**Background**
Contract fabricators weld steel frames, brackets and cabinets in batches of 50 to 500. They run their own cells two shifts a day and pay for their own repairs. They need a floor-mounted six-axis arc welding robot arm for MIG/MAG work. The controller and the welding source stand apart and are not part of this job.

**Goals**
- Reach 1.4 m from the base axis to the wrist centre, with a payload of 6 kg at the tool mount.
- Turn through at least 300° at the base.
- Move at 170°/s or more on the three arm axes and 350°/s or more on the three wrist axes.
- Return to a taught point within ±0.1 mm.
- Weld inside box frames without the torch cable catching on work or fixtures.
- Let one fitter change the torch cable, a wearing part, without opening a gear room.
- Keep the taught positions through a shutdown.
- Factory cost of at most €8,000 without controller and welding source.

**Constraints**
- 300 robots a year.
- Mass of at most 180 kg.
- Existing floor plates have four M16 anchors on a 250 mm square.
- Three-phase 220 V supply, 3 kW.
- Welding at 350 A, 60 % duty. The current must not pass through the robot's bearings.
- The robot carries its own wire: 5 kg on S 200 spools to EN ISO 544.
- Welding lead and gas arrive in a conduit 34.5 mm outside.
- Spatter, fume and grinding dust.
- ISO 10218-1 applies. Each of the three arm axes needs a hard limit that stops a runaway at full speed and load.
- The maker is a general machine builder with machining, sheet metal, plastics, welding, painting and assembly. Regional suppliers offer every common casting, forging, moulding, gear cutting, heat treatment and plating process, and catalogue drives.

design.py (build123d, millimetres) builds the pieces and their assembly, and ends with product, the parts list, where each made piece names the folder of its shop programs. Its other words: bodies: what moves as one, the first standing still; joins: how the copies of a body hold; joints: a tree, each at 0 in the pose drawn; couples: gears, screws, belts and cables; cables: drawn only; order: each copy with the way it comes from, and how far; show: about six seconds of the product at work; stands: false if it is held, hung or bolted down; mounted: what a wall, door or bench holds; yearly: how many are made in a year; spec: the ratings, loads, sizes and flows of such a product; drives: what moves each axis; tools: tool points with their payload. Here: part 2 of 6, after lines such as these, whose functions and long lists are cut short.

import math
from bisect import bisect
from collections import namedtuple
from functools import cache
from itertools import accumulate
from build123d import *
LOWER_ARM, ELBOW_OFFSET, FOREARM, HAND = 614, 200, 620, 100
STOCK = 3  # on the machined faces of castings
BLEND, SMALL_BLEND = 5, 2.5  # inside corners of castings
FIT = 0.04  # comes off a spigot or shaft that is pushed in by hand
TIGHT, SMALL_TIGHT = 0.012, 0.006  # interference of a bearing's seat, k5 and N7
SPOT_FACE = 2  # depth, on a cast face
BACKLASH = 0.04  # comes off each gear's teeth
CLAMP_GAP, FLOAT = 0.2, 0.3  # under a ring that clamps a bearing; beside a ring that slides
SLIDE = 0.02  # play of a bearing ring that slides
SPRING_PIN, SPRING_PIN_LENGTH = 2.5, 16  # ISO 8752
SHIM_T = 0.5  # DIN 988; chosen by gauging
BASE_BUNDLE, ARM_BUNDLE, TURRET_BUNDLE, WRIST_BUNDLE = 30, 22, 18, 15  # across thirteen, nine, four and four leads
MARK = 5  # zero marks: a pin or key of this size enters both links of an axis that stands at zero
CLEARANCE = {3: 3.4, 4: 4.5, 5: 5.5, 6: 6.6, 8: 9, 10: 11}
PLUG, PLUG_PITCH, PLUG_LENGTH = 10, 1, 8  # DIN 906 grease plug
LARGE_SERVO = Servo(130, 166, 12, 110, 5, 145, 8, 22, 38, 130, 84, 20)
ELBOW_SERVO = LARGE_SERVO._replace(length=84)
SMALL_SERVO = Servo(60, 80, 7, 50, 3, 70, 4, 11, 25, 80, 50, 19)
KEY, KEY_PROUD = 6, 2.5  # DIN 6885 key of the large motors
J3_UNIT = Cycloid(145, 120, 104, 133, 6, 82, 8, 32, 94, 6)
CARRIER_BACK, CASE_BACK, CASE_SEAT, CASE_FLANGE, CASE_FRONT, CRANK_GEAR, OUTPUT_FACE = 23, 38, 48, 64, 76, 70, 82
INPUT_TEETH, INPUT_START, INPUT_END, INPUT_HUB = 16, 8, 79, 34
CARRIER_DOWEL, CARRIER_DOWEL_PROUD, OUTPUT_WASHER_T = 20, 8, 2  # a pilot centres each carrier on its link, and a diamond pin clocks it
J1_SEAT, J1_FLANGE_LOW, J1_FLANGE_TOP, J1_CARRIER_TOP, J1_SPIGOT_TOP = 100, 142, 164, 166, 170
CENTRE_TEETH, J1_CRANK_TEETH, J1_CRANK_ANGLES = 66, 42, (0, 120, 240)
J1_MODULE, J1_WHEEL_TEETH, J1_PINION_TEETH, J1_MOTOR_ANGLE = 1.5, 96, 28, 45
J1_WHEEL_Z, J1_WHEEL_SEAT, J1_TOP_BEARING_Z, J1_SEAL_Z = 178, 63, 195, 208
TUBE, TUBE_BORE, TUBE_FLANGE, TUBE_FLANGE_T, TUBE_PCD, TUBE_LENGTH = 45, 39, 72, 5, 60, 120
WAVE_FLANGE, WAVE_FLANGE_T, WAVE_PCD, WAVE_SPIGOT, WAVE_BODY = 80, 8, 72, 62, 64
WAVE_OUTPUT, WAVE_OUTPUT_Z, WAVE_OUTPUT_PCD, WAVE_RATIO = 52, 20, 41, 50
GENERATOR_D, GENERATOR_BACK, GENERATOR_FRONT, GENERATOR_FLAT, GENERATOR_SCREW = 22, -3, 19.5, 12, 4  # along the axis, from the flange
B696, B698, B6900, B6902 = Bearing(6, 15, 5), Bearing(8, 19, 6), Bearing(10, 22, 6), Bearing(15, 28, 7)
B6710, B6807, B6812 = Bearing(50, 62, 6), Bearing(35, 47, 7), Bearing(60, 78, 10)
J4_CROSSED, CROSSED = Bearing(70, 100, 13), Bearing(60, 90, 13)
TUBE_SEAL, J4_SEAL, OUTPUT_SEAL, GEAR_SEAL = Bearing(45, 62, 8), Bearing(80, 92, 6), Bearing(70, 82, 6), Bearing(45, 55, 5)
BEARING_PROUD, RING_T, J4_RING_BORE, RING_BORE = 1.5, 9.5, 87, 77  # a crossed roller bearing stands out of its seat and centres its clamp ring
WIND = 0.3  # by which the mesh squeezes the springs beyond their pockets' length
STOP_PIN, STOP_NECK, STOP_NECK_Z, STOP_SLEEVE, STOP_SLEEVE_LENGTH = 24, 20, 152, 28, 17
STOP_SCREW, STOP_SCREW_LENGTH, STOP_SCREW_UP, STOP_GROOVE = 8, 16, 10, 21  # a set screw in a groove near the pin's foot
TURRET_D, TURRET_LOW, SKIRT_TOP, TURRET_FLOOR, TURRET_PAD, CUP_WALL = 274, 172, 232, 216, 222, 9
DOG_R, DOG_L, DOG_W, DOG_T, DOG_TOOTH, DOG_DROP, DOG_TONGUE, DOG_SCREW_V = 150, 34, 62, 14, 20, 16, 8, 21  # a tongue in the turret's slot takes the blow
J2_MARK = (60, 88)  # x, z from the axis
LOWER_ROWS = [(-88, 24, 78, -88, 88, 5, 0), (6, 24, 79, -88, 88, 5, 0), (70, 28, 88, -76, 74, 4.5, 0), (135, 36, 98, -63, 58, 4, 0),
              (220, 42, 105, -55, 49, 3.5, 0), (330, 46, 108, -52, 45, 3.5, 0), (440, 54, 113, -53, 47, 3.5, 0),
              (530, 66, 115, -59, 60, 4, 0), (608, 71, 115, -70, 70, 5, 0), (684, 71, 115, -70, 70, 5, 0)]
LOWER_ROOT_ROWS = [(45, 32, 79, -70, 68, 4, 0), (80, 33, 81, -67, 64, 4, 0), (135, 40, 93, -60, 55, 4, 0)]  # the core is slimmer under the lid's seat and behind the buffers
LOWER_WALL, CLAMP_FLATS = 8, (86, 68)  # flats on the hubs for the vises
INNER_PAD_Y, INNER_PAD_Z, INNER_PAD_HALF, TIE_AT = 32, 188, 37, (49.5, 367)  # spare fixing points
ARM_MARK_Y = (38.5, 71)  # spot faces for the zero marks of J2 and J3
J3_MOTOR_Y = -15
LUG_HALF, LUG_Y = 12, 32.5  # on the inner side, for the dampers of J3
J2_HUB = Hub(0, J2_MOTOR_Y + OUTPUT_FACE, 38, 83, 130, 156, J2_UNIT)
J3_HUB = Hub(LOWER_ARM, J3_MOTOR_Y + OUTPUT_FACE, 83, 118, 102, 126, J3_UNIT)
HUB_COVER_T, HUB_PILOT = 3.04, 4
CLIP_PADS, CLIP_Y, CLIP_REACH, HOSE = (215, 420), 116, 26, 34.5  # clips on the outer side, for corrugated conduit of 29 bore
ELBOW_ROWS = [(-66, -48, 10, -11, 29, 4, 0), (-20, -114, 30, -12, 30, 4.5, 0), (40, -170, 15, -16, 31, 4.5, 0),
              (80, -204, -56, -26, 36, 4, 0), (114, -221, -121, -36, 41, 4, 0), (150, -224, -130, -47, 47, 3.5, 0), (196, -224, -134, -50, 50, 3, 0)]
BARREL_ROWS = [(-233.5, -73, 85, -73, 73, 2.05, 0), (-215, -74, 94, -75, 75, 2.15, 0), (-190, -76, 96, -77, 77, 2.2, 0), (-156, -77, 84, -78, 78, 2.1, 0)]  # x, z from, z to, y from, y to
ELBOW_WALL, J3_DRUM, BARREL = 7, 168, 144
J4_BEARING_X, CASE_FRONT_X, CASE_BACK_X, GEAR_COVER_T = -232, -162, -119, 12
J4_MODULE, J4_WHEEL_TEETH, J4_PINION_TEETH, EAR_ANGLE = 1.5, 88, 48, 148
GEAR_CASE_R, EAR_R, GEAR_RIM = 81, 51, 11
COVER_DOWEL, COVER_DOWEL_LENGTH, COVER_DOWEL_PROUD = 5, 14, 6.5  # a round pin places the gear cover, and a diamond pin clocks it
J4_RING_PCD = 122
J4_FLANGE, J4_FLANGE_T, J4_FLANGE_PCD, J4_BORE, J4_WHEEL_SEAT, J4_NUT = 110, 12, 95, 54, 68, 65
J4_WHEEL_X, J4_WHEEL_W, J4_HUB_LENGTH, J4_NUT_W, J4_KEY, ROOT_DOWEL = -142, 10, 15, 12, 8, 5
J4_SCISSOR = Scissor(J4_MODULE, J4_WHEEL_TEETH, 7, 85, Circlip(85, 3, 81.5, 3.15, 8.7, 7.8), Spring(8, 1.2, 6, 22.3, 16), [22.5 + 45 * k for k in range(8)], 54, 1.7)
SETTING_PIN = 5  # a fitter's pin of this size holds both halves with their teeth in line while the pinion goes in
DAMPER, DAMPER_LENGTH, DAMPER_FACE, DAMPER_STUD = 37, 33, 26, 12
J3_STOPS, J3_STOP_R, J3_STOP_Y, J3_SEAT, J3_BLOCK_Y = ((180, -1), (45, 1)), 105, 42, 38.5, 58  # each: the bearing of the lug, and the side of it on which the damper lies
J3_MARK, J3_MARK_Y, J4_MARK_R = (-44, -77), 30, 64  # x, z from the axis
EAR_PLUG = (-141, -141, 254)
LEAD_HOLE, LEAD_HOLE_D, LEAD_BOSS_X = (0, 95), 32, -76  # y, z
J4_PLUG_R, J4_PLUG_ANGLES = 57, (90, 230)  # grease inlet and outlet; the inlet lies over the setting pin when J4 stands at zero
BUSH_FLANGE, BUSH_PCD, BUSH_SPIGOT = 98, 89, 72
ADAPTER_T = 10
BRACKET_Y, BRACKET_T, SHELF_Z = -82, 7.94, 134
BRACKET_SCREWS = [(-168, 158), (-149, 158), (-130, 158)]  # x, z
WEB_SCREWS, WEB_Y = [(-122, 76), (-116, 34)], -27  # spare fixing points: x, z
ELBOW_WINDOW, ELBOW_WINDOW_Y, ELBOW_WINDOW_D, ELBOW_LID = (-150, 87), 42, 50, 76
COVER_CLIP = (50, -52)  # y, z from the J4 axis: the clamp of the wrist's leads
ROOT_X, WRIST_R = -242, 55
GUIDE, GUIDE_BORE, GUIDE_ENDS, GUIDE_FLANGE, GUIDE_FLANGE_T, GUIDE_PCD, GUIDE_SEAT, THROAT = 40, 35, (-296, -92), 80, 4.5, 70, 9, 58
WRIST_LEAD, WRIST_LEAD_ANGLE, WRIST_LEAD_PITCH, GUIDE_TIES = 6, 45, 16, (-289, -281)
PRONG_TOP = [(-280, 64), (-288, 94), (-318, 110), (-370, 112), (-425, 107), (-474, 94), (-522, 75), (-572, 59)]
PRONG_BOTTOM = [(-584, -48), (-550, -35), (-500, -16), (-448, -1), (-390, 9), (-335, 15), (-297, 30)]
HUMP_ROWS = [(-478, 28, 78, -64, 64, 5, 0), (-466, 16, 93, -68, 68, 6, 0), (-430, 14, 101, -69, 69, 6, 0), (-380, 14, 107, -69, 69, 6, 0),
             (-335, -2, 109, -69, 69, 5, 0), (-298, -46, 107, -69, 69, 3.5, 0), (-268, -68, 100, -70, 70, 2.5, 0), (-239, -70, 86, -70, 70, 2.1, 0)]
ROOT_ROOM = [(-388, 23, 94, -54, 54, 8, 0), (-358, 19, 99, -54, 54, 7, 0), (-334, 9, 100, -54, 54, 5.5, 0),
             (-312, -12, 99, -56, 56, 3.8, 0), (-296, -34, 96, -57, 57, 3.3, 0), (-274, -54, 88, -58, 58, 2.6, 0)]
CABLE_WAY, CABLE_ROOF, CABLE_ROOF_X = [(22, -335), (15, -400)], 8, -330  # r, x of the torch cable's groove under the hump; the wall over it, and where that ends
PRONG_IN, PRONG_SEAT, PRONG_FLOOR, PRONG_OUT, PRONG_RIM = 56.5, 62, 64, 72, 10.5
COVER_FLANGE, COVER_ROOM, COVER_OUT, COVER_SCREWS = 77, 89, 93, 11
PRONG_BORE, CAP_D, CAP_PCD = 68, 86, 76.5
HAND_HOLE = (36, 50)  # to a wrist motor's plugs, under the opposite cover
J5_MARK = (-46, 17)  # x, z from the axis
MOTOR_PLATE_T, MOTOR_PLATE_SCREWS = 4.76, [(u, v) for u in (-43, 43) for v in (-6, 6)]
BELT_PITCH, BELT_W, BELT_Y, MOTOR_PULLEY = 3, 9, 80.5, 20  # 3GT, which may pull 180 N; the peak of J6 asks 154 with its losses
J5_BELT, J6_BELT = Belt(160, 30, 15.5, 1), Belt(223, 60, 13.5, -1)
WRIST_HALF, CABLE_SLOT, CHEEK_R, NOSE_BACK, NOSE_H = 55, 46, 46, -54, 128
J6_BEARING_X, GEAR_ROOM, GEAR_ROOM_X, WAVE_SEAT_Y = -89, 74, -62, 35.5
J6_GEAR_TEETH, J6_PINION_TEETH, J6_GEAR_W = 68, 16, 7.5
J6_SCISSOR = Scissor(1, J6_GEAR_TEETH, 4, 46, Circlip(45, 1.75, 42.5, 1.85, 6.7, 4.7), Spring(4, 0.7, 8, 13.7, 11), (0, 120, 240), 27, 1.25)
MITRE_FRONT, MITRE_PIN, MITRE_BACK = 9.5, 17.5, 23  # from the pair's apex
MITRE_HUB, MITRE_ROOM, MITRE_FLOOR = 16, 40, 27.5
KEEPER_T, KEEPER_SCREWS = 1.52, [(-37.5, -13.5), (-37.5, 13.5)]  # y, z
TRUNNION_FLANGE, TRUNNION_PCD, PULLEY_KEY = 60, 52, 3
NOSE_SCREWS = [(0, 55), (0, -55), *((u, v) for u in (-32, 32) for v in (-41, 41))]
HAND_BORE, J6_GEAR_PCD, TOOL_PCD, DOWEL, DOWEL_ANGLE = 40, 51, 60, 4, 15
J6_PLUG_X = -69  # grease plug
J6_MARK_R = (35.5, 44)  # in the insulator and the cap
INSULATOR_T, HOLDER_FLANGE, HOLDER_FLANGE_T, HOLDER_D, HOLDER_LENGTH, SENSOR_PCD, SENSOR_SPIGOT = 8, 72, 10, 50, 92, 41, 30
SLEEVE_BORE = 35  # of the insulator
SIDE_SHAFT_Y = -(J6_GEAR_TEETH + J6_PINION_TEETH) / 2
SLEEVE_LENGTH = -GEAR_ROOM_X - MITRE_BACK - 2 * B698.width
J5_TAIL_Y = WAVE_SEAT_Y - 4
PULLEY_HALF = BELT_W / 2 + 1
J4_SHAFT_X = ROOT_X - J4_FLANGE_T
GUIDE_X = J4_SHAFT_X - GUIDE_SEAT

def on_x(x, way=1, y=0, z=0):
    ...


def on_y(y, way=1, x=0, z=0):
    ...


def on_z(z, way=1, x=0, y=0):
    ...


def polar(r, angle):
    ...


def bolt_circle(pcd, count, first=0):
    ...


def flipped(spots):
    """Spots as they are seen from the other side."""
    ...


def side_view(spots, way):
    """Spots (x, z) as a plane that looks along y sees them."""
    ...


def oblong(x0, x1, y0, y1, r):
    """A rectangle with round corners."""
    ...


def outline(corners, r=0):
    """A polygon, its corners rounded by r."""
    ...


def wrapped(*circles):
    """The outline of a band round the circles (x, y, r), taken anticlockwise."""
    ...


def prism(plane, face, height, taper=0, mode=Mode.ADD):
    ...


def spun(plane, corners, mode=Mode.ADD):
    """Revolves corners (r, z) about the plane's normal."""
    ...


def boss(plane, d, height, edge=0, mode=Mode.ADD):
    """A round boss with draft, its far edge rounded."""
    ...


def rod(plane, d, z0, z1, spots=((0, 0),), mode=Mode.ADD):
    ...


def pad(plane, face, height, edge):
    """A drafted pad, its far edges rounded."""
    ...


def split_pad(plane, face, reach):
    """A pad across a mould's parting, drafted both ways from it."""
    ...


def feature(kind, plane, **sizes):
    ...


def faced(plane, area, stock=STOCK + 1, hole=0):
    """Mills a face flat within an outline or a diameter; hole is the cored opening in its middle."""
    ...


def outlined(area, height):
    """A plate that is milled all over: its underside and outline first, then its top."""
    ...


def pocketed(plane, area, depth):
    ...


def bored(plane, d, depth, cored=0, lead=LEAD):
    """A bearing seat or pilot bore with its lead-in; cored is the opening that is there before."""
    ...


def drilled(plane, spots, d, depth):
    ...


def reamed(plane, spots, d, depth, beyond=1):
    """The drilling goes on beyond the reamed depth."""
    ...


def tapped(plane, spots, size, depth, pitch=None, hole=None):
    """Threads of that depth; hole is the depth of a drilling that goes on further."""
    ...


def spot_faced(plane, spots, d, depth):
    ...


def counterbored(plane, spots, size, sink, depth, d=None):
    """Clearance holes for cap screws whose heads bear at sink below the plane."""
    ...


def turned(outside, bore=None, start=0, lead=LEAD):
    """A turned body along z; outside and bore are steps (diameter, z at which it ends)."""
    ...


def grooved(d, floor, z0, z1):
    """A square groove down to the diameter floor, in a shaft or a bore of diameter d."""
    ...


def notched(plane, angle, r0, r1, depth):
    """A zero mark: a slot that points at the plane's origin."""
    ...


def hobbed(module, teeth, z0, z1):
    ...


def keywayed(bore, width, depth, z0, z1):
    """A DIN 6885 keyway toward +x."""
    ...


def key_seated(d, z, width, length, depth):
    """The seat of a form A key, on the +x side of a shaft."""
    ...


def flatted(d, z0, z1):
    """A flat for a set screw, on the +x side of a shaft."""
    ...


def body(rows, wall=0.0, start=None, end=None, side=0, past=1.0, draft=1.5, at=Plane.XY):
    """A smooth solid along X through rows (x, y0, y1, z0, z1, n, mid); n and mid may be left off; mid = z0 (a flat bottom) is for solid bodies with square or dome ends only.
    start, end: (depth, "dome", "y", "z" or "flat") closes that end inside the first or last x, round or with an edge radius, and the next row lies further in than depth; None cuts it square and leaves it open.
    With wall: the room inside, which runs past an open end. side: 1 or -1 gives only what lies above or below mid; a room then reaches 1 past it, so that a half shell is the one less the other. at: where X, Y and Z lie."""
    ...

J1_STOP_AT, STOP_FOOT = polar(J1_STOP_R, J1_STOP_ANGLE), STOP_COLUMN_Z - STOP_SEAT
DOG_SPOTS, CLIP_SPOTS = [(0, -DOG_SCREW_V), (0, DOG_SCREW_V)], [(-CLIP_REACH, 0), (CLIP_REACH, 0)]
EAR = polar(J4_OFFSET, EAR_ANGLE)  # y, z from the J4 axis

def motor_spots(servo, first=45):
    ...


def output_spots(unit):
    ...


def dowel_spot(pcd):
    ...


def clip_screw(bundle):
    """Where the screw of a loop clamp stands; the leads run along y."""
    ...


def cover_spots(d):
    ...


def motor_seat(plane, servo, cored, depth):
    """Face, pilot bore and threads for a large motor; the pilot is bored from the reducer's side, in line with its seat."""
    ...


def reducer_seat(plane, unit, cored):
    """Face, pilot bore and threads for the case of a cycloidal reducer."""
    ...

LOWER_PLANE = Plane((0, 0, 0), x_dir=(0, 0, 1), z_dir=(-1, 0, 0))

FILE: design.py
@cache
def cast_lower_arm():
    hollow = [*LOWER_ROOT_ROWS, *LOWER_ROWS[4:7], (485, 68, 114, -55, 52, 3.7, 0), (530, 74, 115, -59, 60, 4, 0), (575, 72, 115, -60, 60, 4, 0)]  # the wall is doubled behind the lug
    with BuildPart() as arm:
        add(body(LOWER_ROWS, start=(-LOWER_ROWS[0][0], "y"), end=(LOWER_ROWS[-1][4], "y"), at=LOWER_PLANE))
        for hub, reach in zip((J2_HUB, J3_HUB), CLAMP_FLATS):
            for side in (-1, 1):
                prism(on_x(side * reach, side, z=hub.z), oblong(0, 130, -30, 30, 2), 9, mode=Mode.SUBTRACT)
        for z in CLIP_PADS:
            split_pad(on_x(0, z=z), oblong(CLIP_Y - 20, CLIP_Y + STOCK, -11, 11, 2), CLIP_REACH + 8)
            fillet(arm.edges(Select.NEW), SMALL_BLEND)
        split_pad(on_x(0, z=INNER_PAD_Z), oblong(INNER_PAD_Y - STOCK, INNER_PAD_Y + 18, -INNER_PAD_HALF, INNER_PAD_HALF, 3), 20)
        fillet(arm.edges(Select.NEW), BLEND)
        reach = DAMPER_FACE / 2 + 3
        split_pad(on_x(0, z=LOWER_ARM - J3_STOP_R), outline([(LUG_Y, reach), (LUG_Y, -reach), (72, -reach - 26), (72, reach + 2)], 4), LUG_HALF)
        fillet(arm.edges(Select.NEW), SMALL_BLEND)
        for hub in (J2_HUB, J3_HUB):
            rod(on_y(0, z=hub.z), hub.cover, hub.top - 16, hub.top + STOCK)
        add(body(hollow, LOWER_WALL, past=0, at=LOWER_PLANE), mode=Mode.SUBTRACT)
        for hub in (J2_HUB, J3_HUB):
            axis = on_y(0, z=hub.z)
            rod(axis, hub.unit.carrier + 16, hub.seat - HUB_PILOT - STOCK, hub.floor + SPOT_FACE)
            rod(axis, hub.recess, hub.floor + SPOT_FACE, hub.top + 9, mode=Mode.SUBTRACT)
            rod(axis, hub.unit.carrier - 6, hub.seat - 20, hub.seat - STOCK, mode=Mode.SUBTRACT)
    return arm.part


def make_lower_arm():
    with BuildPart() as arm:
        add(cast_lower_arm())
        for hub in (J2_HUB, J3_HUB):
            inner, outer, floor = on_y(hub.seat - HUB_PILOT, -1, z=hub.z), on_y(hub.top, z=hub.z), on_y(hub.floor + SPOT_FACE, z=hub.z)
            faced(inner, hub.unit.carrier + 20, hole=hub.unit.carrier - 8)
            bored(inner, hub.unit.carrier, HUB_PILOT)
            bored(inner.offset(-HUB_PILOT), 24, 4, lead=0)  # clears the input gear's screw
            faced(outer, hub.cover + 8, 9, hub.recess - 2)
            tapped(outer, cover_spots(hub.cover), 4, 9)
            counterbored(floor, output_spots(hub.unit), hub.unit.out_screw, SPOT_FACE, hub.floor + SPOT_FACE - hub.seat + 1, 21 if hub is J2_HUB else None)
            reamed(inner.offset(-HUB_PILOT), dowel_spot(hub.unit.out_pcd), hub.unit.dowel, CARRIER_DOWEL_PROUD + 1.5, 0.1)
            tapped(floor, [(0, 0)], PLUG, PLUG_LENGTH + 2, PLUG_PITCH, hub.floor + SPOT_FACE - hub.seat - 3)
        for hub, (x, z), y in zip((J2_HUB, J3_HUB), (J2_MARK, J3_MARK), ARM_MARK_Y):
            faced(on_y(y, -1, x, hub.z + z), MARK + 4, 6)
            reamed(on_y(y, -1, x, hub.z + z), [(0, 0)], MARK, 9.5, 0.1)
        faced(on_y(INNER_PAD_Y, -1, z=INNER_PAD_Z), oblong(-27, 27, -INNER_PAD_HALF - 7, INNER_PAD_HALF + 7, 9))
        tapped(on_y(INNER_PAD_Y, -1, z=INNER_PAD_Z), [(0, -20), (0, 20)], 6, 10)
        faced(on_y(TIE_AT[0], -1, z=TIE_AT[1]), 14)
        tapped(on_y(TIE_AT[0], -1, z=TIE_AT[1]), [(0, 0)], 6, 9)
        for z in CLIP_PADS:
            faced(on_y(CLIP_Y, z=z), oblong(-CLIP_REACH - 13, CLIP_REACH + 13, -15, 15, 9))
            tapped(on_y(CLIP_Y, z=z), CLIP_SPOTS, 5, 9)
    return arm.part


def gear_case_outline(inset=0):
    """Seen from behind, about the J4 axis."""
    return wrapped((0, 0, GEAR_CASE_R - inset), (*EAR, EAR_R - inset))


GEAR_COVER_SPOTS = [polar(GEAR_CASE_R - GEAR_RIM / 2, EAR_ANGLE + angle) for angle in (75, 127, 180, 233, 285)] + [
    tuple(Vector(EAR) + Vector(polar(EAR_R - GEAR_RIM / 2, EAR_ANGLE + angle)))[:2] for angle in (-45, 45)]
GEAR_DOWEL_SPOTS = [polar(GEAR_CASE_R - GEAR_RIM / 2, EAR_ANGLE + angle) for angle in (100, 260)]


def by_stop(stop, *corners):
    """Corners (out from J3, back from the lug's middle) as x, z."""
    angle, side = stop
    return [tuple(Vector(polar(out, angle)) + Vector(polar(back, angle + 90 * side)))[:2] for out, back in corners]


def damper_seat(stop):
    ((x, z),), ((u, v),) = by_stop(stop, (J3_STOP_R, J3_SEAT)), by_stop(stop, (0, -1))
    return Plane((x, J3_STOP_Y, z), x_dir=(0, 1, 0), z_dir=(u, 0, v))


@cache
def cast_elbow():
    web = Plane((0, 0, 0), x_dir=(0, 0, 1), z_dir=(0, 1, 0))
    j3, j4, barrel = on_y(J3_MOTOR_Y), on_x(0, z=ELBOW_OFFSET), on_y(0, -1, z=ELBOW_OFFSET)
    window = on_y(0, 1, *ELBOW_WINDOW)
    with BuildPart() as elbow:
        add(body(ELBOW_ROWS, at=web))
        spun(j3, [(0, -STOCK), (ELBOW_SERVO.corner / 2 + 6, -STOCK), (ELBOW_SERVO.corner / 2 + 12, -40), (0, -40)], Mode.SUBTRACT)  # room for the motor
        spun(j3, [(0, -STOCK), (J3_DRUM / 2 - 0.5, -STOCK), (J3_DRUM / 2, -J3_MOTOR_Y), (J3_DRUM / 2 - 1, CASE_SEAT - 6), (J3_DRUM / 2 - 9, CASE_SEAT + STOCK), (0, CASE_SEAT + STOCK)])
        add(body(BARREL_ROWS, at=barrel))
        case = Solid.extrude(j4.offset(CASE_FRONT_X) * gear_case_outline(), (CASE_BACK_X + STOCK - CASE_FRONT_X, 0, 0))
        add(case.fillet(8, case.faces().sort_by(Axis.X)[0].edges()))
        pad(on_y(-20, -1), oblong(-180, CASE_BACK_X - 1, SHELF_Z + 9, SHELF_Z + 35, 8), -20 - BRACKET_Y + STOCK, 1.5)
        fillet(elbow.edges(Select.NEW), SMALL_BLEND)
        boss(window, ELBOW_LID + 2.5, ELBOW_WINDOW_Y + STOCK)
        fillet(elbow.edges(Select.NEW), SMALL_BLEND)
        for x, z in WEB_SCREWS:
            boss(on_y(-8, -1, x, z), 20, -8 - WEB_Y + STOCK)
            fillet(elbow.edges(Select.NEW), SMALL_BLEND)
        rod(on_x(0, 1, *LEAD_HOLE), LEAD_HOLE_D + 10, -135, LEAD_BOSS_X)
        boss(on_y(EAR_PLUG[1] + 14, -1, *EAR_PLUG[::2]), 24, 14 + STOCK)
        # The zero mark of J3, and a block behind each damper
        boss(on_y(0, 1, *J3_MARK), 20, J3_MARK_Y + STOCK)
        for stop in J3_STOPS:
            block = by_stop(stop, (69, J3_SEAT - STOCK), (J3_STOP_R + 19, J3_SEAT - STOCK), (J3_STOP_R + 13, J3_SEAT + 8), (86, 77), (45, 68))
            for side, height in ((1, J3_BLOCK_Y), (-1, -J3_MOTOR_Y - 1)):
                pad(on_y(0, side), outline(side_view(block, side), 5), height, 2)
        # Hollow web for the cables, and apart from it the barrel and gear room, which hold grease
        add(body([(60, -172, -104, -21, 33, 3.2, 0), (80, -193, -90, -26, 36, 3.5, 0), (114, -212, -126, -36, 41, 4, 0), (122, -213, -128, -38, 42, 3.9, 0)], ELBOW_WALL, past=0, at=web), mode=Mode.SUBTRACT)
        rod(window, ELBOW_WINDOW_D, 0, 60, mode=Mode.SUBTRACT)
        rod(on_x(0, 1, *LEAD_HOLE), LEAD_HOLE_D, -145, LEAD_BOSS_X, mode=Mode.SUBTRACT)  # leads to the motors
        rod(on_x(0, 1, *LEAD_HOLE), LEAD_HOLE_D + 8, LEAD_BOSS_X, -48, mode=Mode.SUBTRACT)
        add(body([(-213, *BARREL_ROWS[1][1:]), BARREL_ROWS[2], (-150, -77, 77, -77, 77, 2, 0)], ELBOW_WALL + 1, past=0, at=barrel), mode=Mode.SUBTRACT)
        rod(j4, J4_CROSSED.outside - 12, -250, -200, mode=Mode.SUBTRACT)
        prism(j4.offset(CASE_FRONT_X + 8), gear_case_outline(GEAR_RIM), 50, mode=Mode.SUBTRACT)
        rod(j3, LARGE_SERVO.spigot - 6, -9, 60, mode=Mode.SUBTRACT)
    return elbow.part


def make_elbow_housing():
    front, back = on_x(J4_BEARING_X + BEARING_PROUD + CLAMP_GAP, -1, z=ELBOW_OFFSET), on_x(CASE_BACK_X, z=ELBOW_OFFSET)
    window = on_y(ELBOW_WINDOW_Y, 1, *ELBOW_WINDOW)
    with BuildPart() as elbow:
        add(cast_elbow())
        motor_seat(on_y(J3_MOTOR_Y, -1), ELBOW_SERVO, ELBOW_SERVO.spigot - 6, CASE_BACK)
        reducer_seat(on_y(J3_MOTOR_Y + CASE_SEAT), J3_UNIT, ELBOW_SERVO.spigot - 6)
        faced(front, BARREL + 34, hole=J4_CROSSED.outside - 14)
        bored(front, J4_CROSSED.outside, J4_CROSSED.width - BEARING_PROUD - CLAMP_GAP, J4_CROSSED.outside - 14)
        tapped(front, bolt_circle(J4_RING_PCD, 6), 5, 11)
        faced(back, gear_case_outline(-2), hole=2 * (GEAR_CASE_R - GEAR_RIM - 1))
        tapped(back, GEAR_COVER_SPOTS, 4, 11)
        reamed(back, GEAR_DOWEL_SPOTS, COVER_DOWEL, 8)
        tapped(on_x(J3_DRUM / 2, y=2), [(0, 0)], PLUG, PLUG_LENGTH + 3, PLUG_PITCH, 33)  # grease inlet
        faced(on_y(BRACKET_Y, -1), oblong(-186, CASE_BACK_X + 8, SHELF_Z + 3, SHELF_Z + 39, 8))
        tapped(on_y(BRACKET_Y, -1), BRACKET_SCREWS, 6, 14)
        for x, z in WEB_SCREWS:
            faced(on_y(WEB_Y, -1, x, z), 26)
        tapped(on_y(WEB_Y, -1), WEB_SCREWS, 8, 13)
        for stop in J3_STOPS:  # the damper swells to 48 across
            room = by_stop(stop, (J3_STOP_R - 24, J3_SEAT), (J3_STOP_R + 30, J3_SEAT), (J3_STOP_R + 30, 2), (J3_STOP_R - 19, 2))
            pocketed(on_y(J3_BLOCK_Y), outline(side_view(room, 1), 8.5), J3_BLOCK_Y - J3_STOP_Y + 24)
            tapped(damper_seat(stop), [(0, 0)], 6, DAMPER_STUD + 2, hole=2 * DAMPER_STUD)
        faced(on_y(J3_MARK_Y, 1, *J3_MARK), 22)
        reamed(on_y(J3_MARK_Y, 1, *J3_MARK), [(0, 0)], MARK, J3_MARK_Y + 1)
        ear = on_y(EAR_PLUG[1], -1, *EAR_PLUG[::2])
        faced(ear, 28)
        tapped(ear, [(0, 0)], PLUG, PLUG_LENGTH + 2, PLUG_PITCH, 17)  # grease vent
        faced(window, ELBOW_LID + 6, hole=ELBOW_WINDOW_D - 2)
        tapped(window, cover_spots(ELBOW_LID), 4, 8)
    return elbow.part


@cache
def prong_edge():
    round_wrist = [(-FOREARM + u, v) for u, v in (polar(WRIST_R, angle) for angle in range(90, 271, 30))]
    return Edge.make_spline([Vector(p) for p in PRONG_TOP + round_wrist + PRONG_BOTTOM], periodic=True)


def along_prong(inset, count, first=0.0):
    """Points (x, z) at even steps round the side outline, inset from it."""
    places = [(first + k) / count for k in range(count)]
    return [tuple(prong_edge().position_at(s) + Vector(0, 0, inset).cross(prong_edge().tangent_at(s)))[:2] for s in places]


def prong_outline(inset=0):
    return Face(Wire([Edge.make_spline([Vector(p) for p in along_prong(inset, 56)], periodic=True, parameters=list(range(57)))]))


def round_prong(way):
    """An area that takes in the side outline, as a plane that looks along y sees it."""
    return wrapped(*((x, -way * z, 66) for x, z in [(-FOREARM, 0), (-330, 66), (-420, 60)][::-way]))


def prong_loft(levels, side):
    """A solid through the side outline at levels (y, inset)."""
    return Solid.make_loft([(on_y(side * y, -1) * prong_outline(inset)).outer_wire() for y, inset in levels], ruled=True)


GUIDE_SPOTS = bolt_circle(GUIDE_PCD, 3, WRIST_LEAD_ANGLE + 60)
COVER_SPOTS = [(round(x, 1), round(z, 1)) for x, z in along_prong(PRONG_RIM / 2, COVER_SCREWS, 0.5)]


def pitch_radius(teeth):
    return teeth * BELT_PITCH / (2 * math.pi)


def belt_centres(belt):
    run = (belt.teeth - (belt.pulley + MOTOR_PULLEY) / 2) * BELT_PITCH / 4
    return run + math.sqrt(run ** 2 - (pitch_radius(belt.pulley) - pitch_radius(MOTOR_PULLEY)) ** 2 / 2)


def motor_place(belt):
    """x, z of a wrist motor in the forearm."""
    u, v = polar(belt_centres(belt), belt.slope)
    return u - FOREARM, v


def motor_plate_outline(play=0):
    """The square for the motor, and an ear at each end."""
    u, v, ear, tip = 31 + play, 31 + play / 3, 12 + play, 50 + play
    half = [(-u, v), (u, v), (tip, ear), (tip, -ear)]
    return outline(half + [(-a, -b) for a, b in half], 5)


@cache
def cast_forearm():
    hump = Plane((0, 0, 0), x_dir=(1, 0, 0), z_dir=(0, -1, 0))
    with BuildPart() as forearm:
        add(body(HUMP_ROWS, at=hump))
        for side in (-1, 1):
            add(prong_loft([(PRONG_IN, 2.5), (PRONG_IN + 3, -0.4), (PRONG_OUT + STOCK, 0)], side))
            fillet(forearm.edges(Select.NEW), SMALL_BLEND)
        for side in (-1, 1):
            add(prong_loft([(PRONG_FLOOR, PRONG_RIM + 0.4), (PRONG_OUT + STOCK + 1, PRONG_RIM)], side), mode=Mode.SUBTRACT)
        # Motor room with a window to each belt, and the way for the cables
        for belt in (J5_BELT, J6_BELT):
            motor = on_y(-belt.side * (PRONG_IN - 1), belt.side, *motor_place(belt))
            prism(motor, oblong(-39, 39, -33, 33, 6), 2 * PRONG_IN - 2, mode=Mode.SUBTRACT)
            prism(motor.offset(PRONG_IN), oblong(-36, 36, -31.5, 31.5, 5), PRONG_IN + 12, mode=Mode.SUBTRACT)
        with BuildPart(mode=Mode.SUBTRACT):
            add(body(ROOT_ROOM, at=hump))
            roof = [(r + CABLE_ROOF, x) for r, x in CABLE_WAY]
            spun(on_x(0), [(0, CABLE_ROOF_X), (roof[0][0], CABLE_ROOF_X), *roof, (0, roof[-1][1])], Mode.SUBTRACT)
        recess, floor = J4_FLANGE / 2 - STOCK, J4_SHAFT_X + STOCK
        spun(on_x(0), [(0, -230), (recess, -230), (recess, floor), (THROAT / 2, floor), (THROAT / 2, -276), (CABLE_WAY[0][0], -283), *CABLE_WAY, (0, CABLE_WAY[-1][1])], Mode.SUBTRACT)
        rod(on_y(0, x=-FOREARM), PRONG_BORE - 6, -PRONG_OUT, PRONG_OUT, mode=Mode.SUBTRACT)
    return forearm.part

def make_forearm():
    with BuildPart() as forearm:
        add(cast_forearm())
        root = on_x(ROOT_X)
        faced(root, 180, hole=THROAT - 2)
        bored(root, J4_FLANGE, J4_FLANGE_T, THROAT - 2)
        bored(on_x(J4_SHAFT_X), GUIDE_FLANGE, GUIDE_SEAT, THROAT - 2)
        tapped(on_x(GUIDE_X), GUIDE_SPOTS, 4, 7)
        tapped(root.offset(-J4_FLANGE_T), bolt_circle(J4_FLANGE_PCD, 8, 22.5), 6, 13)
        reamed(root.offset(-J4_FLANGE_T), dowel_spot(J4_FLANGE_PCD), ROOT_DOWEL, CARRIER_DOWEL - CARRIER_DOWEL_PROUD)
        notched(root, -90, J4_MARK_R, BARREL / 2 + 4, 3)
        for belt in (J5_BELT, J6_BELT):
            side = belt.side
            rim, pivot, motor = on_y(side * PRONG_OUT, side), on_y(side * PRONG_FLOOR, side, -FOREARM), on_y(side * PRONG_FLOOR, side, *motor_place(belt))
            faced(rim, round_prong(side))
            tapped(rim, side_view(COVER_SPOTS, side), 4, 9)
            bored(pivot, CAP_D + 1, PRONG_FLOOR - PRONG_SEAT, PRONG_BORE - 6, lead=0)
            bored(pivot.offset(PRONG_SEAT - PRONG_FLOOR), PRONG_BORE, PRONG_SEAT - PRONG_IN + 1, PRONG_BORE - 6)
            tapped(pivot.offset(PRONG_SEAT - PRONG_FLOOR), bolt_circle(CAP_PCD, 6, 30), 4, 7.5)
            pocketed(motor, motor_plate_outline(2.5), PRONG_FLOOR - PRONG_SEAT)
            tapped(motor.offset(PRONG_SEAT - PRONG_FLOOR), MOTOR_PLATE_SCREWS, 4, 8.5)
            pocketed(on_y(-side * PRONG_FLOOR, -side, *motor_place(belt)), oblong(*(way * size / 2 for size in HAND_HOLE for way in (-1, 1)), 7), PRONG_FLOOR - PRONG_IN + 2)
        reamed(on_y(PRONG_SEAT, 1, -FOREARM), dowel_spot(CAP_PCD), DOWEL, PRONG_SEAT - PRONG_IN + 1)
        reamed(on_y(PRONG_OUT, 1, -FOREARM), side_view([J5_MARK], 1), MARK, PRONG_OUT - PRONG_IN + 1)
    return forearm.part


@cache
def cast_cover(side):
    with BuildPart() as cover:
        add(prong_loft([(PRONG_OUT - 2, 0), (COVER_FLANGE - 1, 0.3), (COVER_FLANGE, 1.3)], side))
        add(prong_loft([(COVER_FLANGE - 2, 9.8), (COVER_ROOM, 10.5), (COVER_OUT - 1.2, 12.3), (COVER_OUT, 16)], side))
        add(prong_loft([(PRONG_OUT - 3, 13.8), (COVER_ROOM - 2, 14.6), (COVER_ROOM, 16.6)], side), mode=Mode.SUBTRACT)
    return cover.part


def cover(side):
    joint = on_y(side * PRONG_OUT, -side)
    with BuildPart() as piece:
        add(cast_cover(side))
        faced(joint, round_prong(-side))
        drilled(joint, side_view(COVER_SPOTS, -side), CLEARANCE[4], COVER_FLANGE - PRONG_OUT + 0.5)
        if side > 0:
            drilled(on_y(PRONG_OUT, -1, -FOREARM), [J5_MARK], MARK + 0.5, COVER_FLANGE - PRONG_OUT + 0.5)
    return piece.part


def make_near_cover():
    return cover(-1)


def make_far_cover():
    return cover(1)


def nose_outline(extra=0):
    """The wrist's nose seen along J6: y across, z up."""
    r = WRIST_HALF - 9
    return wrapped((9 + extra, 0, r), (0, NOSE_H / 2 - r, r), (-9 - extra, 0, r), (0, r - NOSE_H / 2, r))


@cache
def cast_wrist():
    front = J6_BEARING_X + BEARING_PROUD - STOCK
    with BuildPart() as wrist:
        nose = Solid.extrude(on_x(front) * nose_outline(STOCK), (NOSE_BACK - front, 0, 0))
        add(nose.fillet(7, nose.faces().sort_by(Axis.X)[-1].edges()))
        for side, proud in ((-1, 6), (1, 3)):
            pad(on_y(side * CABLE_SLOT / 2, side), wrapped((0, 0, CHEEK_R + 1), (-56, 0, 27)), WRIST_HALF + 2 - CABLE_SLOT / 2, 1)
            boss(on_y(side * CABLE_SLOT / 2, -side), B696.outside + 13, proud, 2)  # behind a tail bearing
        rod(on_x(0), HAND_BORE + 2, front - 1, NOSE_BACK + 1, mode=Mode.SUBTRACT)
        rod(on_x(0), GEAR_ROOM - 6, front - 1, GEAR_ROOM_X - STOCK, mode=Mode.SUBTRACT)
        rod(on_y(0), WAVE_FLANGE - 4, WAVE_SEAT_Y + STOCK, WRIST_HALF + 9, mode=Mode.SUBTRACT)
        rod(on_y(0, -1), MITRE_ROOM - 6, MITRE_FLOOR + STOCK, WRIST_HALF + 9, mode=Mode.SUBTRACT)
    return wrist.part


def keeper_recess():
    """Open toward the gear room, from where the keeper is slid in under the pinion."""
    (y, z), (_, far) = KEEPER_SCREWS
    return oblong(y - 4.5, y + 10, z - 4.5, far + 4.5, 4.5)


def tail_seat(plane, d, depth):
    """A blind seat whose floor touches the outer ring only."""
    bored(plane, d, depth)
    spot_faced(plane.offset(-depth), [(0, 0)], 12, 0.8)


def make_wrist_body():
    nose = J6_BEARING_X + BEARING_PROUD + CLAMP_GAP
    front, near, far = on_x(nose, -1), on_y(-WRIST_HALF, -1), on_y(WRIST_HALF)
    seat, room = J6_BEARING_X + CROSSED.width - nose, GEAR_ROOM_X - nose
    side_shaft = on_x(nose, -1, SIDE_SHAFT_Y)
    with BuildPart() as wrist:
        add(cast_wrist())
        for side in (near, far):
            faced(side, oblong(-98, 54, -54, 54, 9))
        faced(front, NOSE_H + 8, hole=GEAR_ROOM - 8)
        bored(front, CROSSED.outside, seat, GEAR_ROOM - 6)
        bored(front.offset(-seat), GEAR_ROOM, room - seat, HAND_BORE, lead=0)
        bored(front.offset(-room), GEAR_SEAL.outside, GEAR_SEAL.width, HAND_BORE)
        bored(front.offset(-room - GEAR_SEAL.width), GEAR_SEAL.bore + 3, 4, HAND_BORE, lead=0)
        bored(side_shaft, B698.outside + SLIDE, -nose - MITRE_BACK + SHIM_T)
        drilled(on_x(SHIM_T - MITRE_BACK, -1, SIDE_SHAFT_Y), [(0, 0)], MITRE_HUB + 1, 5)
        pocketed(front.offset(-seat), keeper_recess(), room - seat)
        tapped(front.offset(-room), KEEPER_SCREWS, 4, 7.6)
        tapped(front, NOSE_SCREWS, 4, 10)
        bored(near, MITRE_ROOM, WRIST_HALF - MITRE_FLOOR)
        tail_seat(on_y(-MITRE_FLOOR, -1), B696.outside - TIGHT, B696.width)
        tapped(near, bolt_circle(TRUNNION_PCD, 6, 30), 3, 9)
        reamed(far, side_view([J5_MARK], 1), MARK, 8)
        tapped(far, [(J6_PLUG_X, 0)], PLUG, PLUG_LENGTH + 2, PLUG_PITCH, 19)
        bored(far, WAVE_FLANGE + 2, WRIST_HALF - WAVE_SEAT_Y, lead=0)
        bored(on_y(WAVE_SEAT_Y), WAVE_SPIGOT, WAVE_SEAT_Y - J5_TAIL_Y)
        tail_seat(on_y(J5_TAIL_Y), B696.outside + SLIDE, B696.width + CLAMP_GAP)
        tapped(on_y(WAVE_SEAT_Y), bolt_circle(WAVE_PCD, 8, 22.5), 3, 9)
    return wrist.part


# ================================================================ Gears and shafts

def motor_keyway():
    """The slotting tool runs out into a relief at the floor of the bore."""
    relief = LARGE_SERVO.shaft_l - 4
    grooved(LARGE_SERVO.shaft - 2, 28.5, relief, LARGE_SERVO.shaft_l)
    keywayed(LARGE_SERVO.shaft, KEY, KEY_PROUD + 0.3, INPUT_START, relief)


def make_input_gear():
    with BuildPart() as gear:
        turned([(INPUT_HUB, 42), (13, INPUT_END - 15), (INPUT_TEETH + 2, INPUT_END)], [(LARGE_SERVO.shaft, LARGE_SERVO.shaft_l), (CLEARANCE[5], INPUT_END)], INPUT_START)
        hobbed(1, INPUT_TEETH, INPUT_END - 15, INPUT_END)
        motor_keyway()
    return gear.part


J1_PINION_END = TURRET_PAD - J1_WHEEL_Z + 1


def make_j1_pinion():
    with BuildPart() as gear:
        turned([(INPUT_HUB, J1_PINION_END - 16), (J1_MODULE * (J1_PINION_TEETH + 2), J1_PINION_END)], [(LARGE_SERVO.shaft, LARGE_SERVO.shaft_l), (CLEARANCE[5], J1_PINION_END)], INPUT_START)
        hobbed(J1_MODULE, J1_PINION_TEETH, J1_PINION_END - 16, J1_PINION_END)
        motor_keyway()
    return gear.part


CENTRE_GEAR_Z = J1_CARRIER_TOP - B6710.width
J1_WHEEL_HUB = J1_TOP_BEARING_Z - J1_WHEEL_Z


def make_centre_gear():
    """Its lower bearing passes between the reducer's crank gears."""
    teeth, wheel = B6710.width + 0.5, J1_WHEEL_Z - CENTRE_GEAR_Z
    end = wheel + J1_WHEEL_HUB + B6812.width
    with BuildPart() as gear:
        turned([(B6710.bore + TIGHT, B6710.width), (53.5, teeth), (CENTRE_TEETH + 2, wheel), (J1_WHEEL_SEAT - FIT, wheel + J1_WHEEL_HUB), (B6812.bore + TIGHT, end)], [(TUBE + 1.5, end)])
        hobbed(1, CENTRE_TEETH, teeth, wheel)
        key_seated(J1_WHEEL_SEAT, wheel + J1_WHEEL_HUB / 2, KEY, 14, KEY - KEY_PROUD)
    return gear.part


def make_j1_wheel():
    with BuildPart() as gear:
        turned([(J1_MODULE * (J1_WHEEL_TEETH + 2), J1_WHEEL_HUB - 3), (71, J1_WHEEL_HUB)], [(J1_WHEEL_SEAT, J1_WHEEL_HUB)])
        hobbed(J1_MODULE, J1_WHEEL_TEETH, 0, J1_WHEEL_HUB - 3)
        keywayed(J1_WHEEL_SEAT, KEY, KEY_PROUD + 0.3, 0, J1_WHEEL_HUB)
    return gear.part


def make_cable_tube():
    with BuildPart() as tube:
        turned([(TUBE_FLANGE - FIT, TUBE_FLANGE_T), (TUBE, TUBE_LENGTH)], [(TUBE_BORE, TUBE_LENGTH)], lead=1)
        drilled(on_z(0, -1), bolt_circle(TUBE_PCD, 4), CLEARANCE[4], TUBE_FLANGE_T + 0.5)
    return tube.part


J4_HUB_X, J4_NUT_X = J4_WHEEL_X - J4_HUB_LENGTH, J4_WHEEL_X + J4_WHEEL_W
J4_KEY_X, J4_NUT_PITCH = J4_HUB_X + 11, 2


def make_j4_shaft():
    steps = [(J4_FLANGE - FIT, ROOT_X), (J4_SEAL.bore, J4_BEARING_X), (J4_CROSSED.bore, J4_BEARING_X + J4_CROSSED.width - 0.5), (J4_WHEEL_SEAT - FIT, J4_NUT_X - 2.5),
             (J4_NUT - 3, J4_NUT_X + 2), (J4_NUT, CASE_BACK_X - FLOAT), (B6812.bore - SLIDE, CASE_BACK_X + B6812.width + 1)]
    steps = [(d, x - J4_SHAFT_X) for d, x in steps]
    with BuildPart() as shaft:
        turned(steps, [(J4_BORE, steps[-1][1])])
        feature("thread", Plane.XY, d=J4_NUT, pitch=J4_NUT_PITCH, z0=steps[4][1], z1=steps[5][1])
        counterbored(on_z(J4_FLANGE_T), bolt_circle(J4_FLANGE_PCD, 8, 22.5), 6, 6.5, J4_FLANGE_T + 0.5)
        reamed(on_z(J4_FLANGE_T), dowel_spot(J4_FLANGE_PCD), ROOT_DOWEL, J4_FLANGE_T + 0.5)
        key_seated(J4_WHEEL_SEAT, J4_KEY_X - J4_SHAFT_X, J4_KEY, 20, 4)
    return shaft.part


def make_j4_spacer():
    length = J4_HUB_X - J4_BEARING_X - J4_CROSSED.width
    with BuildPart() as spacer:
        turned([(J4_CROSSED.bore + 5, length)], [(J4_WHEEL_SEAT + 0.2, length)])
    return spacer.part


def scissor_turn(scissor):
    """The angle between the two halves in mesh, which is the pair's whole backlash."""
    return math.degrees(4 * BACKLASH / (scissor.module * scissor.teeth))


def spring_pockets(plane, scissor, turn=0):
    """Half a pocket for each spring, which bears on one end of it; the round corners centre the spring."""
    spring, half = scissor.spring, scissor.spring.outer / 2 + scissor.corner
    pocket = oblong(scissor.radius - half, scissor.radius + half, -spring.fitted / 2 - WIND, spring.fitted / 2, scissor.corner)
    for angle in scissor.angles:
        pocketed(plane, Rot(0, 0, plane.z_dir.Z * angle + turn) * pocket, spring.outer / 2 + 0.1)


def scissor_seat(scissor, z):
    """In a wheel whose face lies at z: the springs' pockets, and the groove of the circlip behind the loose half."""
    spring_pockets(on_z(z, -1), scissor)
    grooved(scissor.circlip.shaft, scissor.circlip.groove, z - scissor.width - scissor.circlip.slot, z - scissor.width)


def scissor_gear(scissor, setting_spots=()):
    with BuildPart() as gear:
        turned([(scissor.module * (scissor.teeth + 2), scissor.width)], [(scissor.bore, scissor.width)], lead=0.3)
        spring_pockets(on_z(scissor.width), scissor, -scissor_turn(scissor))
        if setting_spots:
            reamed(on_z(scissor.width), setting_spots, SETTING_PIN, scissor.width + 0.5)
        hobbed(scissor.module, scissor.teeth, 0, scissor.width)
    return gear.part


def gear_spring(spring):
    with BuildPart() as coil:
        Cylinder(spring.outer / 2, spring.fitted, align=(Align.CENTER, Align.CENTER, Align.MIN))
        Hole(spring.outer / 2 - spring.wire)
    return coil.part


J4_PLUG_SPOTS = [polar(J4_PLUG_R, angle) for angle in J4_PLUG_ANGLES]
SETTING_SPOTS = J4_PLUG_SPOTS[:1]


def make_j4_wheel():
    length = J4_HUB_LENGTH + J4_WHEEL_W
    with BuildPart() as gear:
        turned([(J4_SCISSOR.bore - FIT, J4_HUB_LENGTH), (J4_MODULE * (J4_WHEEL_TEETH + 2), length)], [(J4_WHEEL_SEAT, length)])
        scissor_seat(J4_SCISSOR, J4_HUB_LENGTH)
        reamed(on_z(J4_HUB_LENGTH, -1), flipped(SETTING_SPOTS), SETTING_PIN, J4_WHEEL_W + 0.5)
        hobbed(J4_MODULE, J4_WHEEL_TEETH, J4_HUB_LENGTH, length)
        keywayed(J4_WHEEL_SEAT, J4_KEY, 3.3, 0, length)
    return gear.part


def make_j4_scissor_gear():
    return scissor_gear(J4_SCISSOR, SETTING_SPOTS)


def make_j4_gear_spring():
    return gear_spring(J4_SCISSOR.spring)


J4_PINION_END, J4_PINION_W = CASE_BACK_X - J4_WHEEL_X + J4_SCISSOR.width + 1, J4_WHEEL_W + J4_SCISSOR.width + 2


def make_j4_pinion():
    with BuildPart() as gear:
        turned([(60, J4_PINION_END - J4_PINION_W), (J4_MODULE * (J4_PINION_TEETH + 2), J4_PINION_END)], [(WAVE_OUTPUT, 0), (26, J4_PINION_END)], -2)
        counterbored(on_z(J4_PINION_END), bolt_circle(WAVE_OUTPUT_PCD, 6), 4, J4_PINION_END - 14, J4_PINION_END + 0.5)
        hobbed(J4_MODULE, J4_PINION_TEETH, J4_PINION_END - J4_PINION_W, J4_PINION_END)
    return gear.part


J5_OUTPUT_Y, J5_HUB_Y, PULLEY_END = WAVE_SEAT_Y + WAVE_OUTPUT_Z, PRONG_SEAT + B6902.width, BELT_Y + PULLEY_HALF + 1


def make_j5_pulley_shaft():
    """It runs in a bearing on each side of the wave generator, which stands against its collar."""
    d = SMALL_SERVO.shaft
    with BuildPart() as shaft:
        turned([(B696.bore + SMALL_TIGHT, J5_TAIL_Y), (8, WAVE_SEAT_Y + GENERATOR_BACK), (d - FIT, WAVE_SEAT_Y + GENERATOR_FRONT), (18, PRONG_SEAT), (B6902.bore + TIGHT, J5_HUB_Y + 0.5),
                (13, BELT_Y - PULLEY_HALF - 1), (d - FIT, PULLEY_END)], start=J5_TAIL_Y - B696.width, lead=0.3)
        flatted(d, J5_TAIL_Y - 2, WAVE_SEAT_Y + GENERATOR_FLAT + 1)
        flatted(d, BELT_Y - PULLEY_HALF, PULLEY_END + 4)
    return shaft.part


J6_INPUT_BEARING, J6_TAIL_BEARING, PULLEY_FLOOR = MITRE_BACK - SIDE_SHAFT_Y, MITRE_FLOOR - B696.width, BELT_Y + PULLEY_HALF - 1.5
PULLEY_KEY_Y, PULLEY_KEY_LENGTH, PULLEY_KEY_SEAT = BELT_Y - 2.5, 10, 1.8


def cross_drilled(z):
    """For the spring pin of a mitre gear."""
    drilled(on_x(B698.bore / 2, z=z), [(0, 0)], SPRING_PIN, B698.bore + 0.5)


def make_j6_pulley_shaft():
    """Its bearings stand on both sides of the mitre gear. At peak torque they take 510 and 190 N, of 1270 and 520 that they bear at rest."""
    end = PULLEY_FLOOR - FLOAT
    with BuildPart() as shaft:
        turned([(B696.bore - SLIDE, MITRE_FLOOR + 0.1), (B698.bore - FIT, J6_INPUT_BEARING), (B6900.bore + SMALL_TIGHT, J6_INPUT_BEARING + B6900.width), (B6900.bore - SLIDE, end)],
               start=J6_TAIL_BEARING + FLOAT, lead=0.3)
        cross_drilled(MITRE_PIN - SIDE_SHAFT_Y)
        key_seated(B6900.bore, PULLEY_KEY_Y, PULLEY_KEY, PULLEY_KEY_LENGTH, PULLEY_KEY_SEAT)
        tapped(on_z(end), [(0, 0)], 4, 10)
    return shaft.part


J6_GEAR_FRONT = -J6_BEARING_X - CROSSED.width
J6_GEAR_BACK = J6_GEAR_FRONT - J6_GEAR_W
SIDE_BEARINGS = (MITRE_BACK, MITRE_BACK + B698.width + SLEEVE_LENGTH)


def make_side_shaft():
    shoulder, end = -GEAR_ROOM_X, J6_GEAR_FRONT - 0.5
    with BuildPart() as shaft:
        turned([(B698.bore - FIT, MITRE_BACK), (B698.bore + SMALL_TIGHT, shoulder), (10.5, shoulder + 2), (J6_PINION_TEETH + 2, end)], start=MITRE_FRONT)
        cross_drilled(MITRE_PIN)
        hobbed(1, J6_PINION_TEETH, shoulder + 2, end)
    return shaft.part


def make_bearing_sleeve():
    with BuildPart() as sleeve:
        turned([(B698.outside - FIT, SLEEVE_LENGTH)], [(15.5, SLEEVE_LENGTH)], lead=0.3)
    return sleeve.part


def make_j6_scissor_gear():
    return scissor_gear(J6_SCISSOR)


def make_j6_gear_spring():
    return gear_spring(J6_SCISSOR.spring)


def make_j6_gear():
    pilot = J6_GEAR_FRONT + 3
    with BuildPart() as gear:
        turned([(GEAR_SEAL.bore, J6_GEAR_BACK - J6_SCISSOR.width), (J6_SCISSOR.bore - FIT, J6_GEAR_BACK), (J6_GEAR_TEETH + 2, J6_GEAR_FRONT), (CROSSED.bore - FIT, pilot)], [(HAND_BORE, pilot)], -NOSE_BACK)
        scissor_seat(J6_SCISSOR, J6_GEAR_BACK)
        tapped(on_z(pilot), bolt_circle(J6_GEAR_PCD, 6, 30), 4, J6_GEAR_W + 4.5, hole=J6_GEAR_W + 5)
        hobbed(1, J6_GEAR_TEETH, J6_GEAR_BACK, J6_GEAR_FRONT)
    return gear.part


FLANGE_DOWEL, HOLDER_DOWEL = ([polar(TOOL_PCD / 2, DOWEL_ANGLE + angle)] for angle in (0, 195))
DOWEL_LENGTH, DOWEL_SEAT = 10, 6  # each ends halfway through the insulator


def make_tool_flange():
    back = J6_GEAR_FRONT + 3.2
    with BuildPart() as flange:
        turned([(CROSSED.bore - FIT, -J6_BEARING_X), (OUTPUT_SEAL.bore, HAND)], [(HAND_BORE, HAND)], back)
        counterbored(on_z(HAND), bolt_circle(J6_GEAR_PCD, 6, 30), 4, 5, HAND - back + 0.5)
        tapped(on_z(HAND), bolt_circle(TOOL_PCD, 6), 4, 8)  # torch mount: six M4 and a dowel
        reamed(on_z(HAND), FLANGE_DOWEL, DOWEL, DOWEL_SEAT)
    return flange.part


# ================================================================ Stop of J1

def make_stop_pin():
    neck = STOP_NECK_Z - STOP_FOOT
    with BuildPart() as pin:
        turned([(STOP_PIN - 2 * FIT, neck), (STOP_NECK, neck + STOP_SLEEVE_LENGTH + 1)], lead=1)
        grooved(STOP_PIN, STOP_GROOVE, STOP_SCREW_UP - 4.5, STOP_SCREW_UP + 4.5)
    return pin.part


def make_stop_dog():
    """Its tongue lies on z = 0. At 26 kN the tooth's root bears 140 MPa, and a screw 14 kN."""
    plate, height = DOG_TONGUE + DOG_T, DOG_TONGUE + DOG_T + DOG_DROP
    with BuildPart() as dog:
        outlined(oblong(-DOG_L / 2, DOG_L / 2, -DOG_W / 2, DOG_W / 2, 4), height)
        for plane, width, depth in ((on_z(0, -1), DOG_TOOTH - 2 * FIT, DOG_TONGUE), (on_z(height), DOG_TOOTH, DOG_DROP)):
            for angle in (0, 180):
                pocketed(plane, Rot(0, 0, angle) * oblong(-DOG_L / 2 - 9, DOG_L / 2 + 9, width / 2, DOG_W / 2 + 9, 8.5), depth)
        counterbored(on_z(plate), DOG_SPOTS, 8, 8.5, DOG_T + 0.5)
    return dog.part


# ================================================================ Caps, rings and covers

def make_j4_ring():
    with BuildPart() as ring:
        turned([(BARREL, RING_T)], [(J4_CROSSED.outside, BEARING_PROUD), (J4_RING_BORE, RING_T - J4_SEAL.width), (J4_SEAL.outside, RING_T)])
        counterbored(on_z(RING_T), bolt_circle(J4_RING_PCD, 6), 5, 5.5, RING_T + 0.5)
        notched(on_z(RING_T), 90, J4_MARK_R, BARREL / 2 + 4, 3)
    return ring.part


def make_gear_cover():
    back = on_z(GEAR_COVER_T)
    with BuildPart() as plate:
        outlined(gear_case_outline(), GEAR_COVER_T)
        bored(on_z(0, -1), B6812.outside - TIGHT, B6812.width)
        bored(on_z(0, -1, *EAR), WAVE_BODY, GEAR_COVER_T + 0.5)
        reamed(on_z(0, -1), flipped(GEAR_DOWEL_SPOTS), COVER_DOWEL, 8)
        bored(back, BUSH_SPIGOT, GEAR_COVER_T - B6812.width + 0.5, lead=0)
        counterbored(back, GEAR_COVER_SPOTS, 4, 4.5, GEAR_COVER_T + 0.5)
        tapped(on_z(GEAR_COVER_T, 1, *EAR), bolt_circle(WAVE_PCD, 8, 22.5), 3, 8)
        tapped(back, bolt_circle(BUSH_PCD, 4, 45), 4, 8)
        tapped(back, [(COVER_CLIP[0] - clip_screw(WRIST_BUNDLE)[0], COVER_CLIP[1])], 5, 8)
        tapped(back, J4_PLUG_SPOTS, PLUG, GEAR_COVER_T + 2.5, PLUG_PITCH, GEAR_COVER_T + 3)
    return plate.part


BUSH_T = 5


def make_guide_bush():
    """It keeps the wrist's leads off the end of the turning shaft."""
    with BuildPart() as bush:
        turned([(BUSH_SPIGOT - 0.2, 0), (BUSH_FLANGE, BUSH_T)], [(B6812.bore + 3, 0.5), (J4_BORE - 0.5, BUSH_T)], -1.5, lead=0.9)
        drilled(on_z(BUSH_T), bolt_circle(BUSH_PCD, 4, 45), CLEARANCE[4], BUSH_T + 0.5)
    return bush.part


def make_guide_tube():
    """A window in its flange passes the wrist's leads, which are tied to its nose."""
    nose, tail = (x - GUIDE_X for x in GUIDE_ENDS)
    face, floor, past = on_z(0, -1), GUIDE / 2 + 0.2, GUIDE_FLANGE / 2 + 6
    window = outline([(floor, -8), (past, -15), (past, 15), (floor, 8)], 4.2)
    with BuildPart() as tube:
        turned([(GUIDE, 0), (GUIDE_FLANGE - 0.2, GUIDE_FLANGE_T), (GUIDE, tail)], [(GUIDE_BORE, tail)], nose, lead=0.9)
        drilled(face, flipped(GUIDE_SPOTS), CLEARANCE[4], GUIDE_FLANGE_T + 0.5)
        for side in (-1, 1):
            pocketed(face, Rot(0, 0, side * WRIST_LEAD_PITCH - WRIST_LEAD_ANGLE) * window, GUIDE_FLANGE_T + 0.3)
    return tube.part


def make_motor_adapter():
    back = on_z(-ADAPTER_T, -1)
    with BuildPart() as adapter:
        turned([(WAVE_FLANGE + 2, 0)], [(SMALL_SERVO.spigot, 3.5 - ADAPTER_T), (30, -3.5), (WAVE_SPIGOT, 0)], -ADAPTER_T)
        counterbored(back, bolt_circle(WAVE_PCD, 8, 22.5), 3, 4.5, ADAPTER_T + 0.5)
        tapped(back, motor_spots(SMALL_SERVO), 4, ADAPTER_T + 1.5)
    return adapter.part


CAP_SINK = 4.2


def make_j5_hub():
    with BuildPart() as hub:
        lip = J5_HUB_Y + 2.5
        turned([(PRONG_BORE - FIT, PRONG_SEAT), (CAP_D, J5_HUB_Y), (32.5, lip)], [(WAVE_OUTPUT, J5_OUTPUT_Y), (B6902.outside + SLIDE, J5_HUB_Y), (24, lip)], J5_OUTPUT_Y - 2)
        reamed(on_z(J5_HUB_Y), dowel_spot(CAP_PCD), DOWEL, B6902.width + 0.5)
        counterbored(on_z(J5_HUB_Y), bolt_circle(WAVE_OUTPUT_PCD, 6), 4, CAP_SINK, J5_HUB_Y - J5_OUTPUT_Y + 0.5)
        counterbored(on_z(J5_HUB_Y), bolt_circle(CAP_PCD, 6, 30), 4, CAP_SINK, B6902.width + 0.5)
    return hub.part


TRUNNION_BEARING, TRUNNION_END = WRIST_HALF + 8, BELT_Y - PULLEY_HALF - 1


def make_bearing_cap():
    lip = TRUNNION_BEARING + B6807.width + FLOAT
    with BuildPart() as cap:
        turned([(PRONG_BORE - FIT, PRONG_SEAT), (CAP_D, J5_HUB_Y), (58, lip + 2)], [(TRUNNION_FLANGE + 2, TRUNNION_BEARING - 0.5), (B6807.outside + SLIDE, lip), (43.5, lip + 2)], PRONG_SEAT - 4)
        counterbored(on_z(J5_HUB_Y), bolt_circle(CAP_PCD, 6, 30), 4, CAP_SINK, B6902.width + 0.5)
    return cap.part


def make_trunnion():
    with BuildPart() as trunnion:
        turned([(MITRE_ROOM - FIT, WRIST_HALF), (TRUNNION_FLANGE, WRIST_HALF + 6), (38.5, TRUNNION_BEARING), (B6807.bore + TIGHT, TRUNNION_END)],
               [(33, WRIST_HALF + 2.5), (25, J6_INPUT_BEARING - 0.5), (B6900.outside - TIGHT, J6_INPUT_BEARING + B6900.width + SHIM_T), (17, TRUNNION_END)], WRIST_HALF - 2, lead=0.3)
        counterbored(on_z(WRIST_HALF + 6), bolt_circle(TRUNNION_PCD, 6, 30), 3, 3.2, 6.3, 6)
    return trunnion.part


def make_wrist_cap():
    front = on_z(RING_T)
    with BuildPart() as cap:
        outlined(nose_outline(), RING_T)
        bored(on_z(0, -1), CROSSED.outside, BEARING_PROUD)
        bored(on_z(BEARING_PROUD, -1), RING_BORE, RING_T - BEARING_PROUD + 0.5, lead=0)
        bored(front, OUTPUT_SEAL.outside, OUTPUT_SEAL.width, RING_BORE)
        counterbored(front, NOSE_SCREWS, 4, CAP_SINK, RING_T + 0.5)
        notched(front, 0, J6_MARK_R[1], WRIST_HALF + 4, 2)
    return cap.part


def make_insulator():
    """Its sleeve centres it, and lines the bore of J6 for the torch cable."""
    with BuildPart() as disc:
        turned([(HAND_BORE - 0.1, 0), (HOLDER_FLANGE + 5, INSULATOR_T + 2)], [(SLEEVE_BORE, INSULATOR_T), (HOLDER_FLANGE + 0.1, INSULATOR_T + 2)], -HAND - NOSE_BACK, lead=0.9)
        drilled(on_z(INSULATOR_T), bolt_circle(TOOL_PCD, 6), CLEARANCE[4], INSULATOR_T + 0.5)
        reamed(on_z(INSULATOR_T), FLANGE_DOWEL + HOLDER_DOWEL, DOWEL, INSULATOR_T + 0.5)
        notched(on_z(INSULATOR_T + 2), 0, *J6_MARK_R, INSULATOR_T + 2.5)
    return disc.part
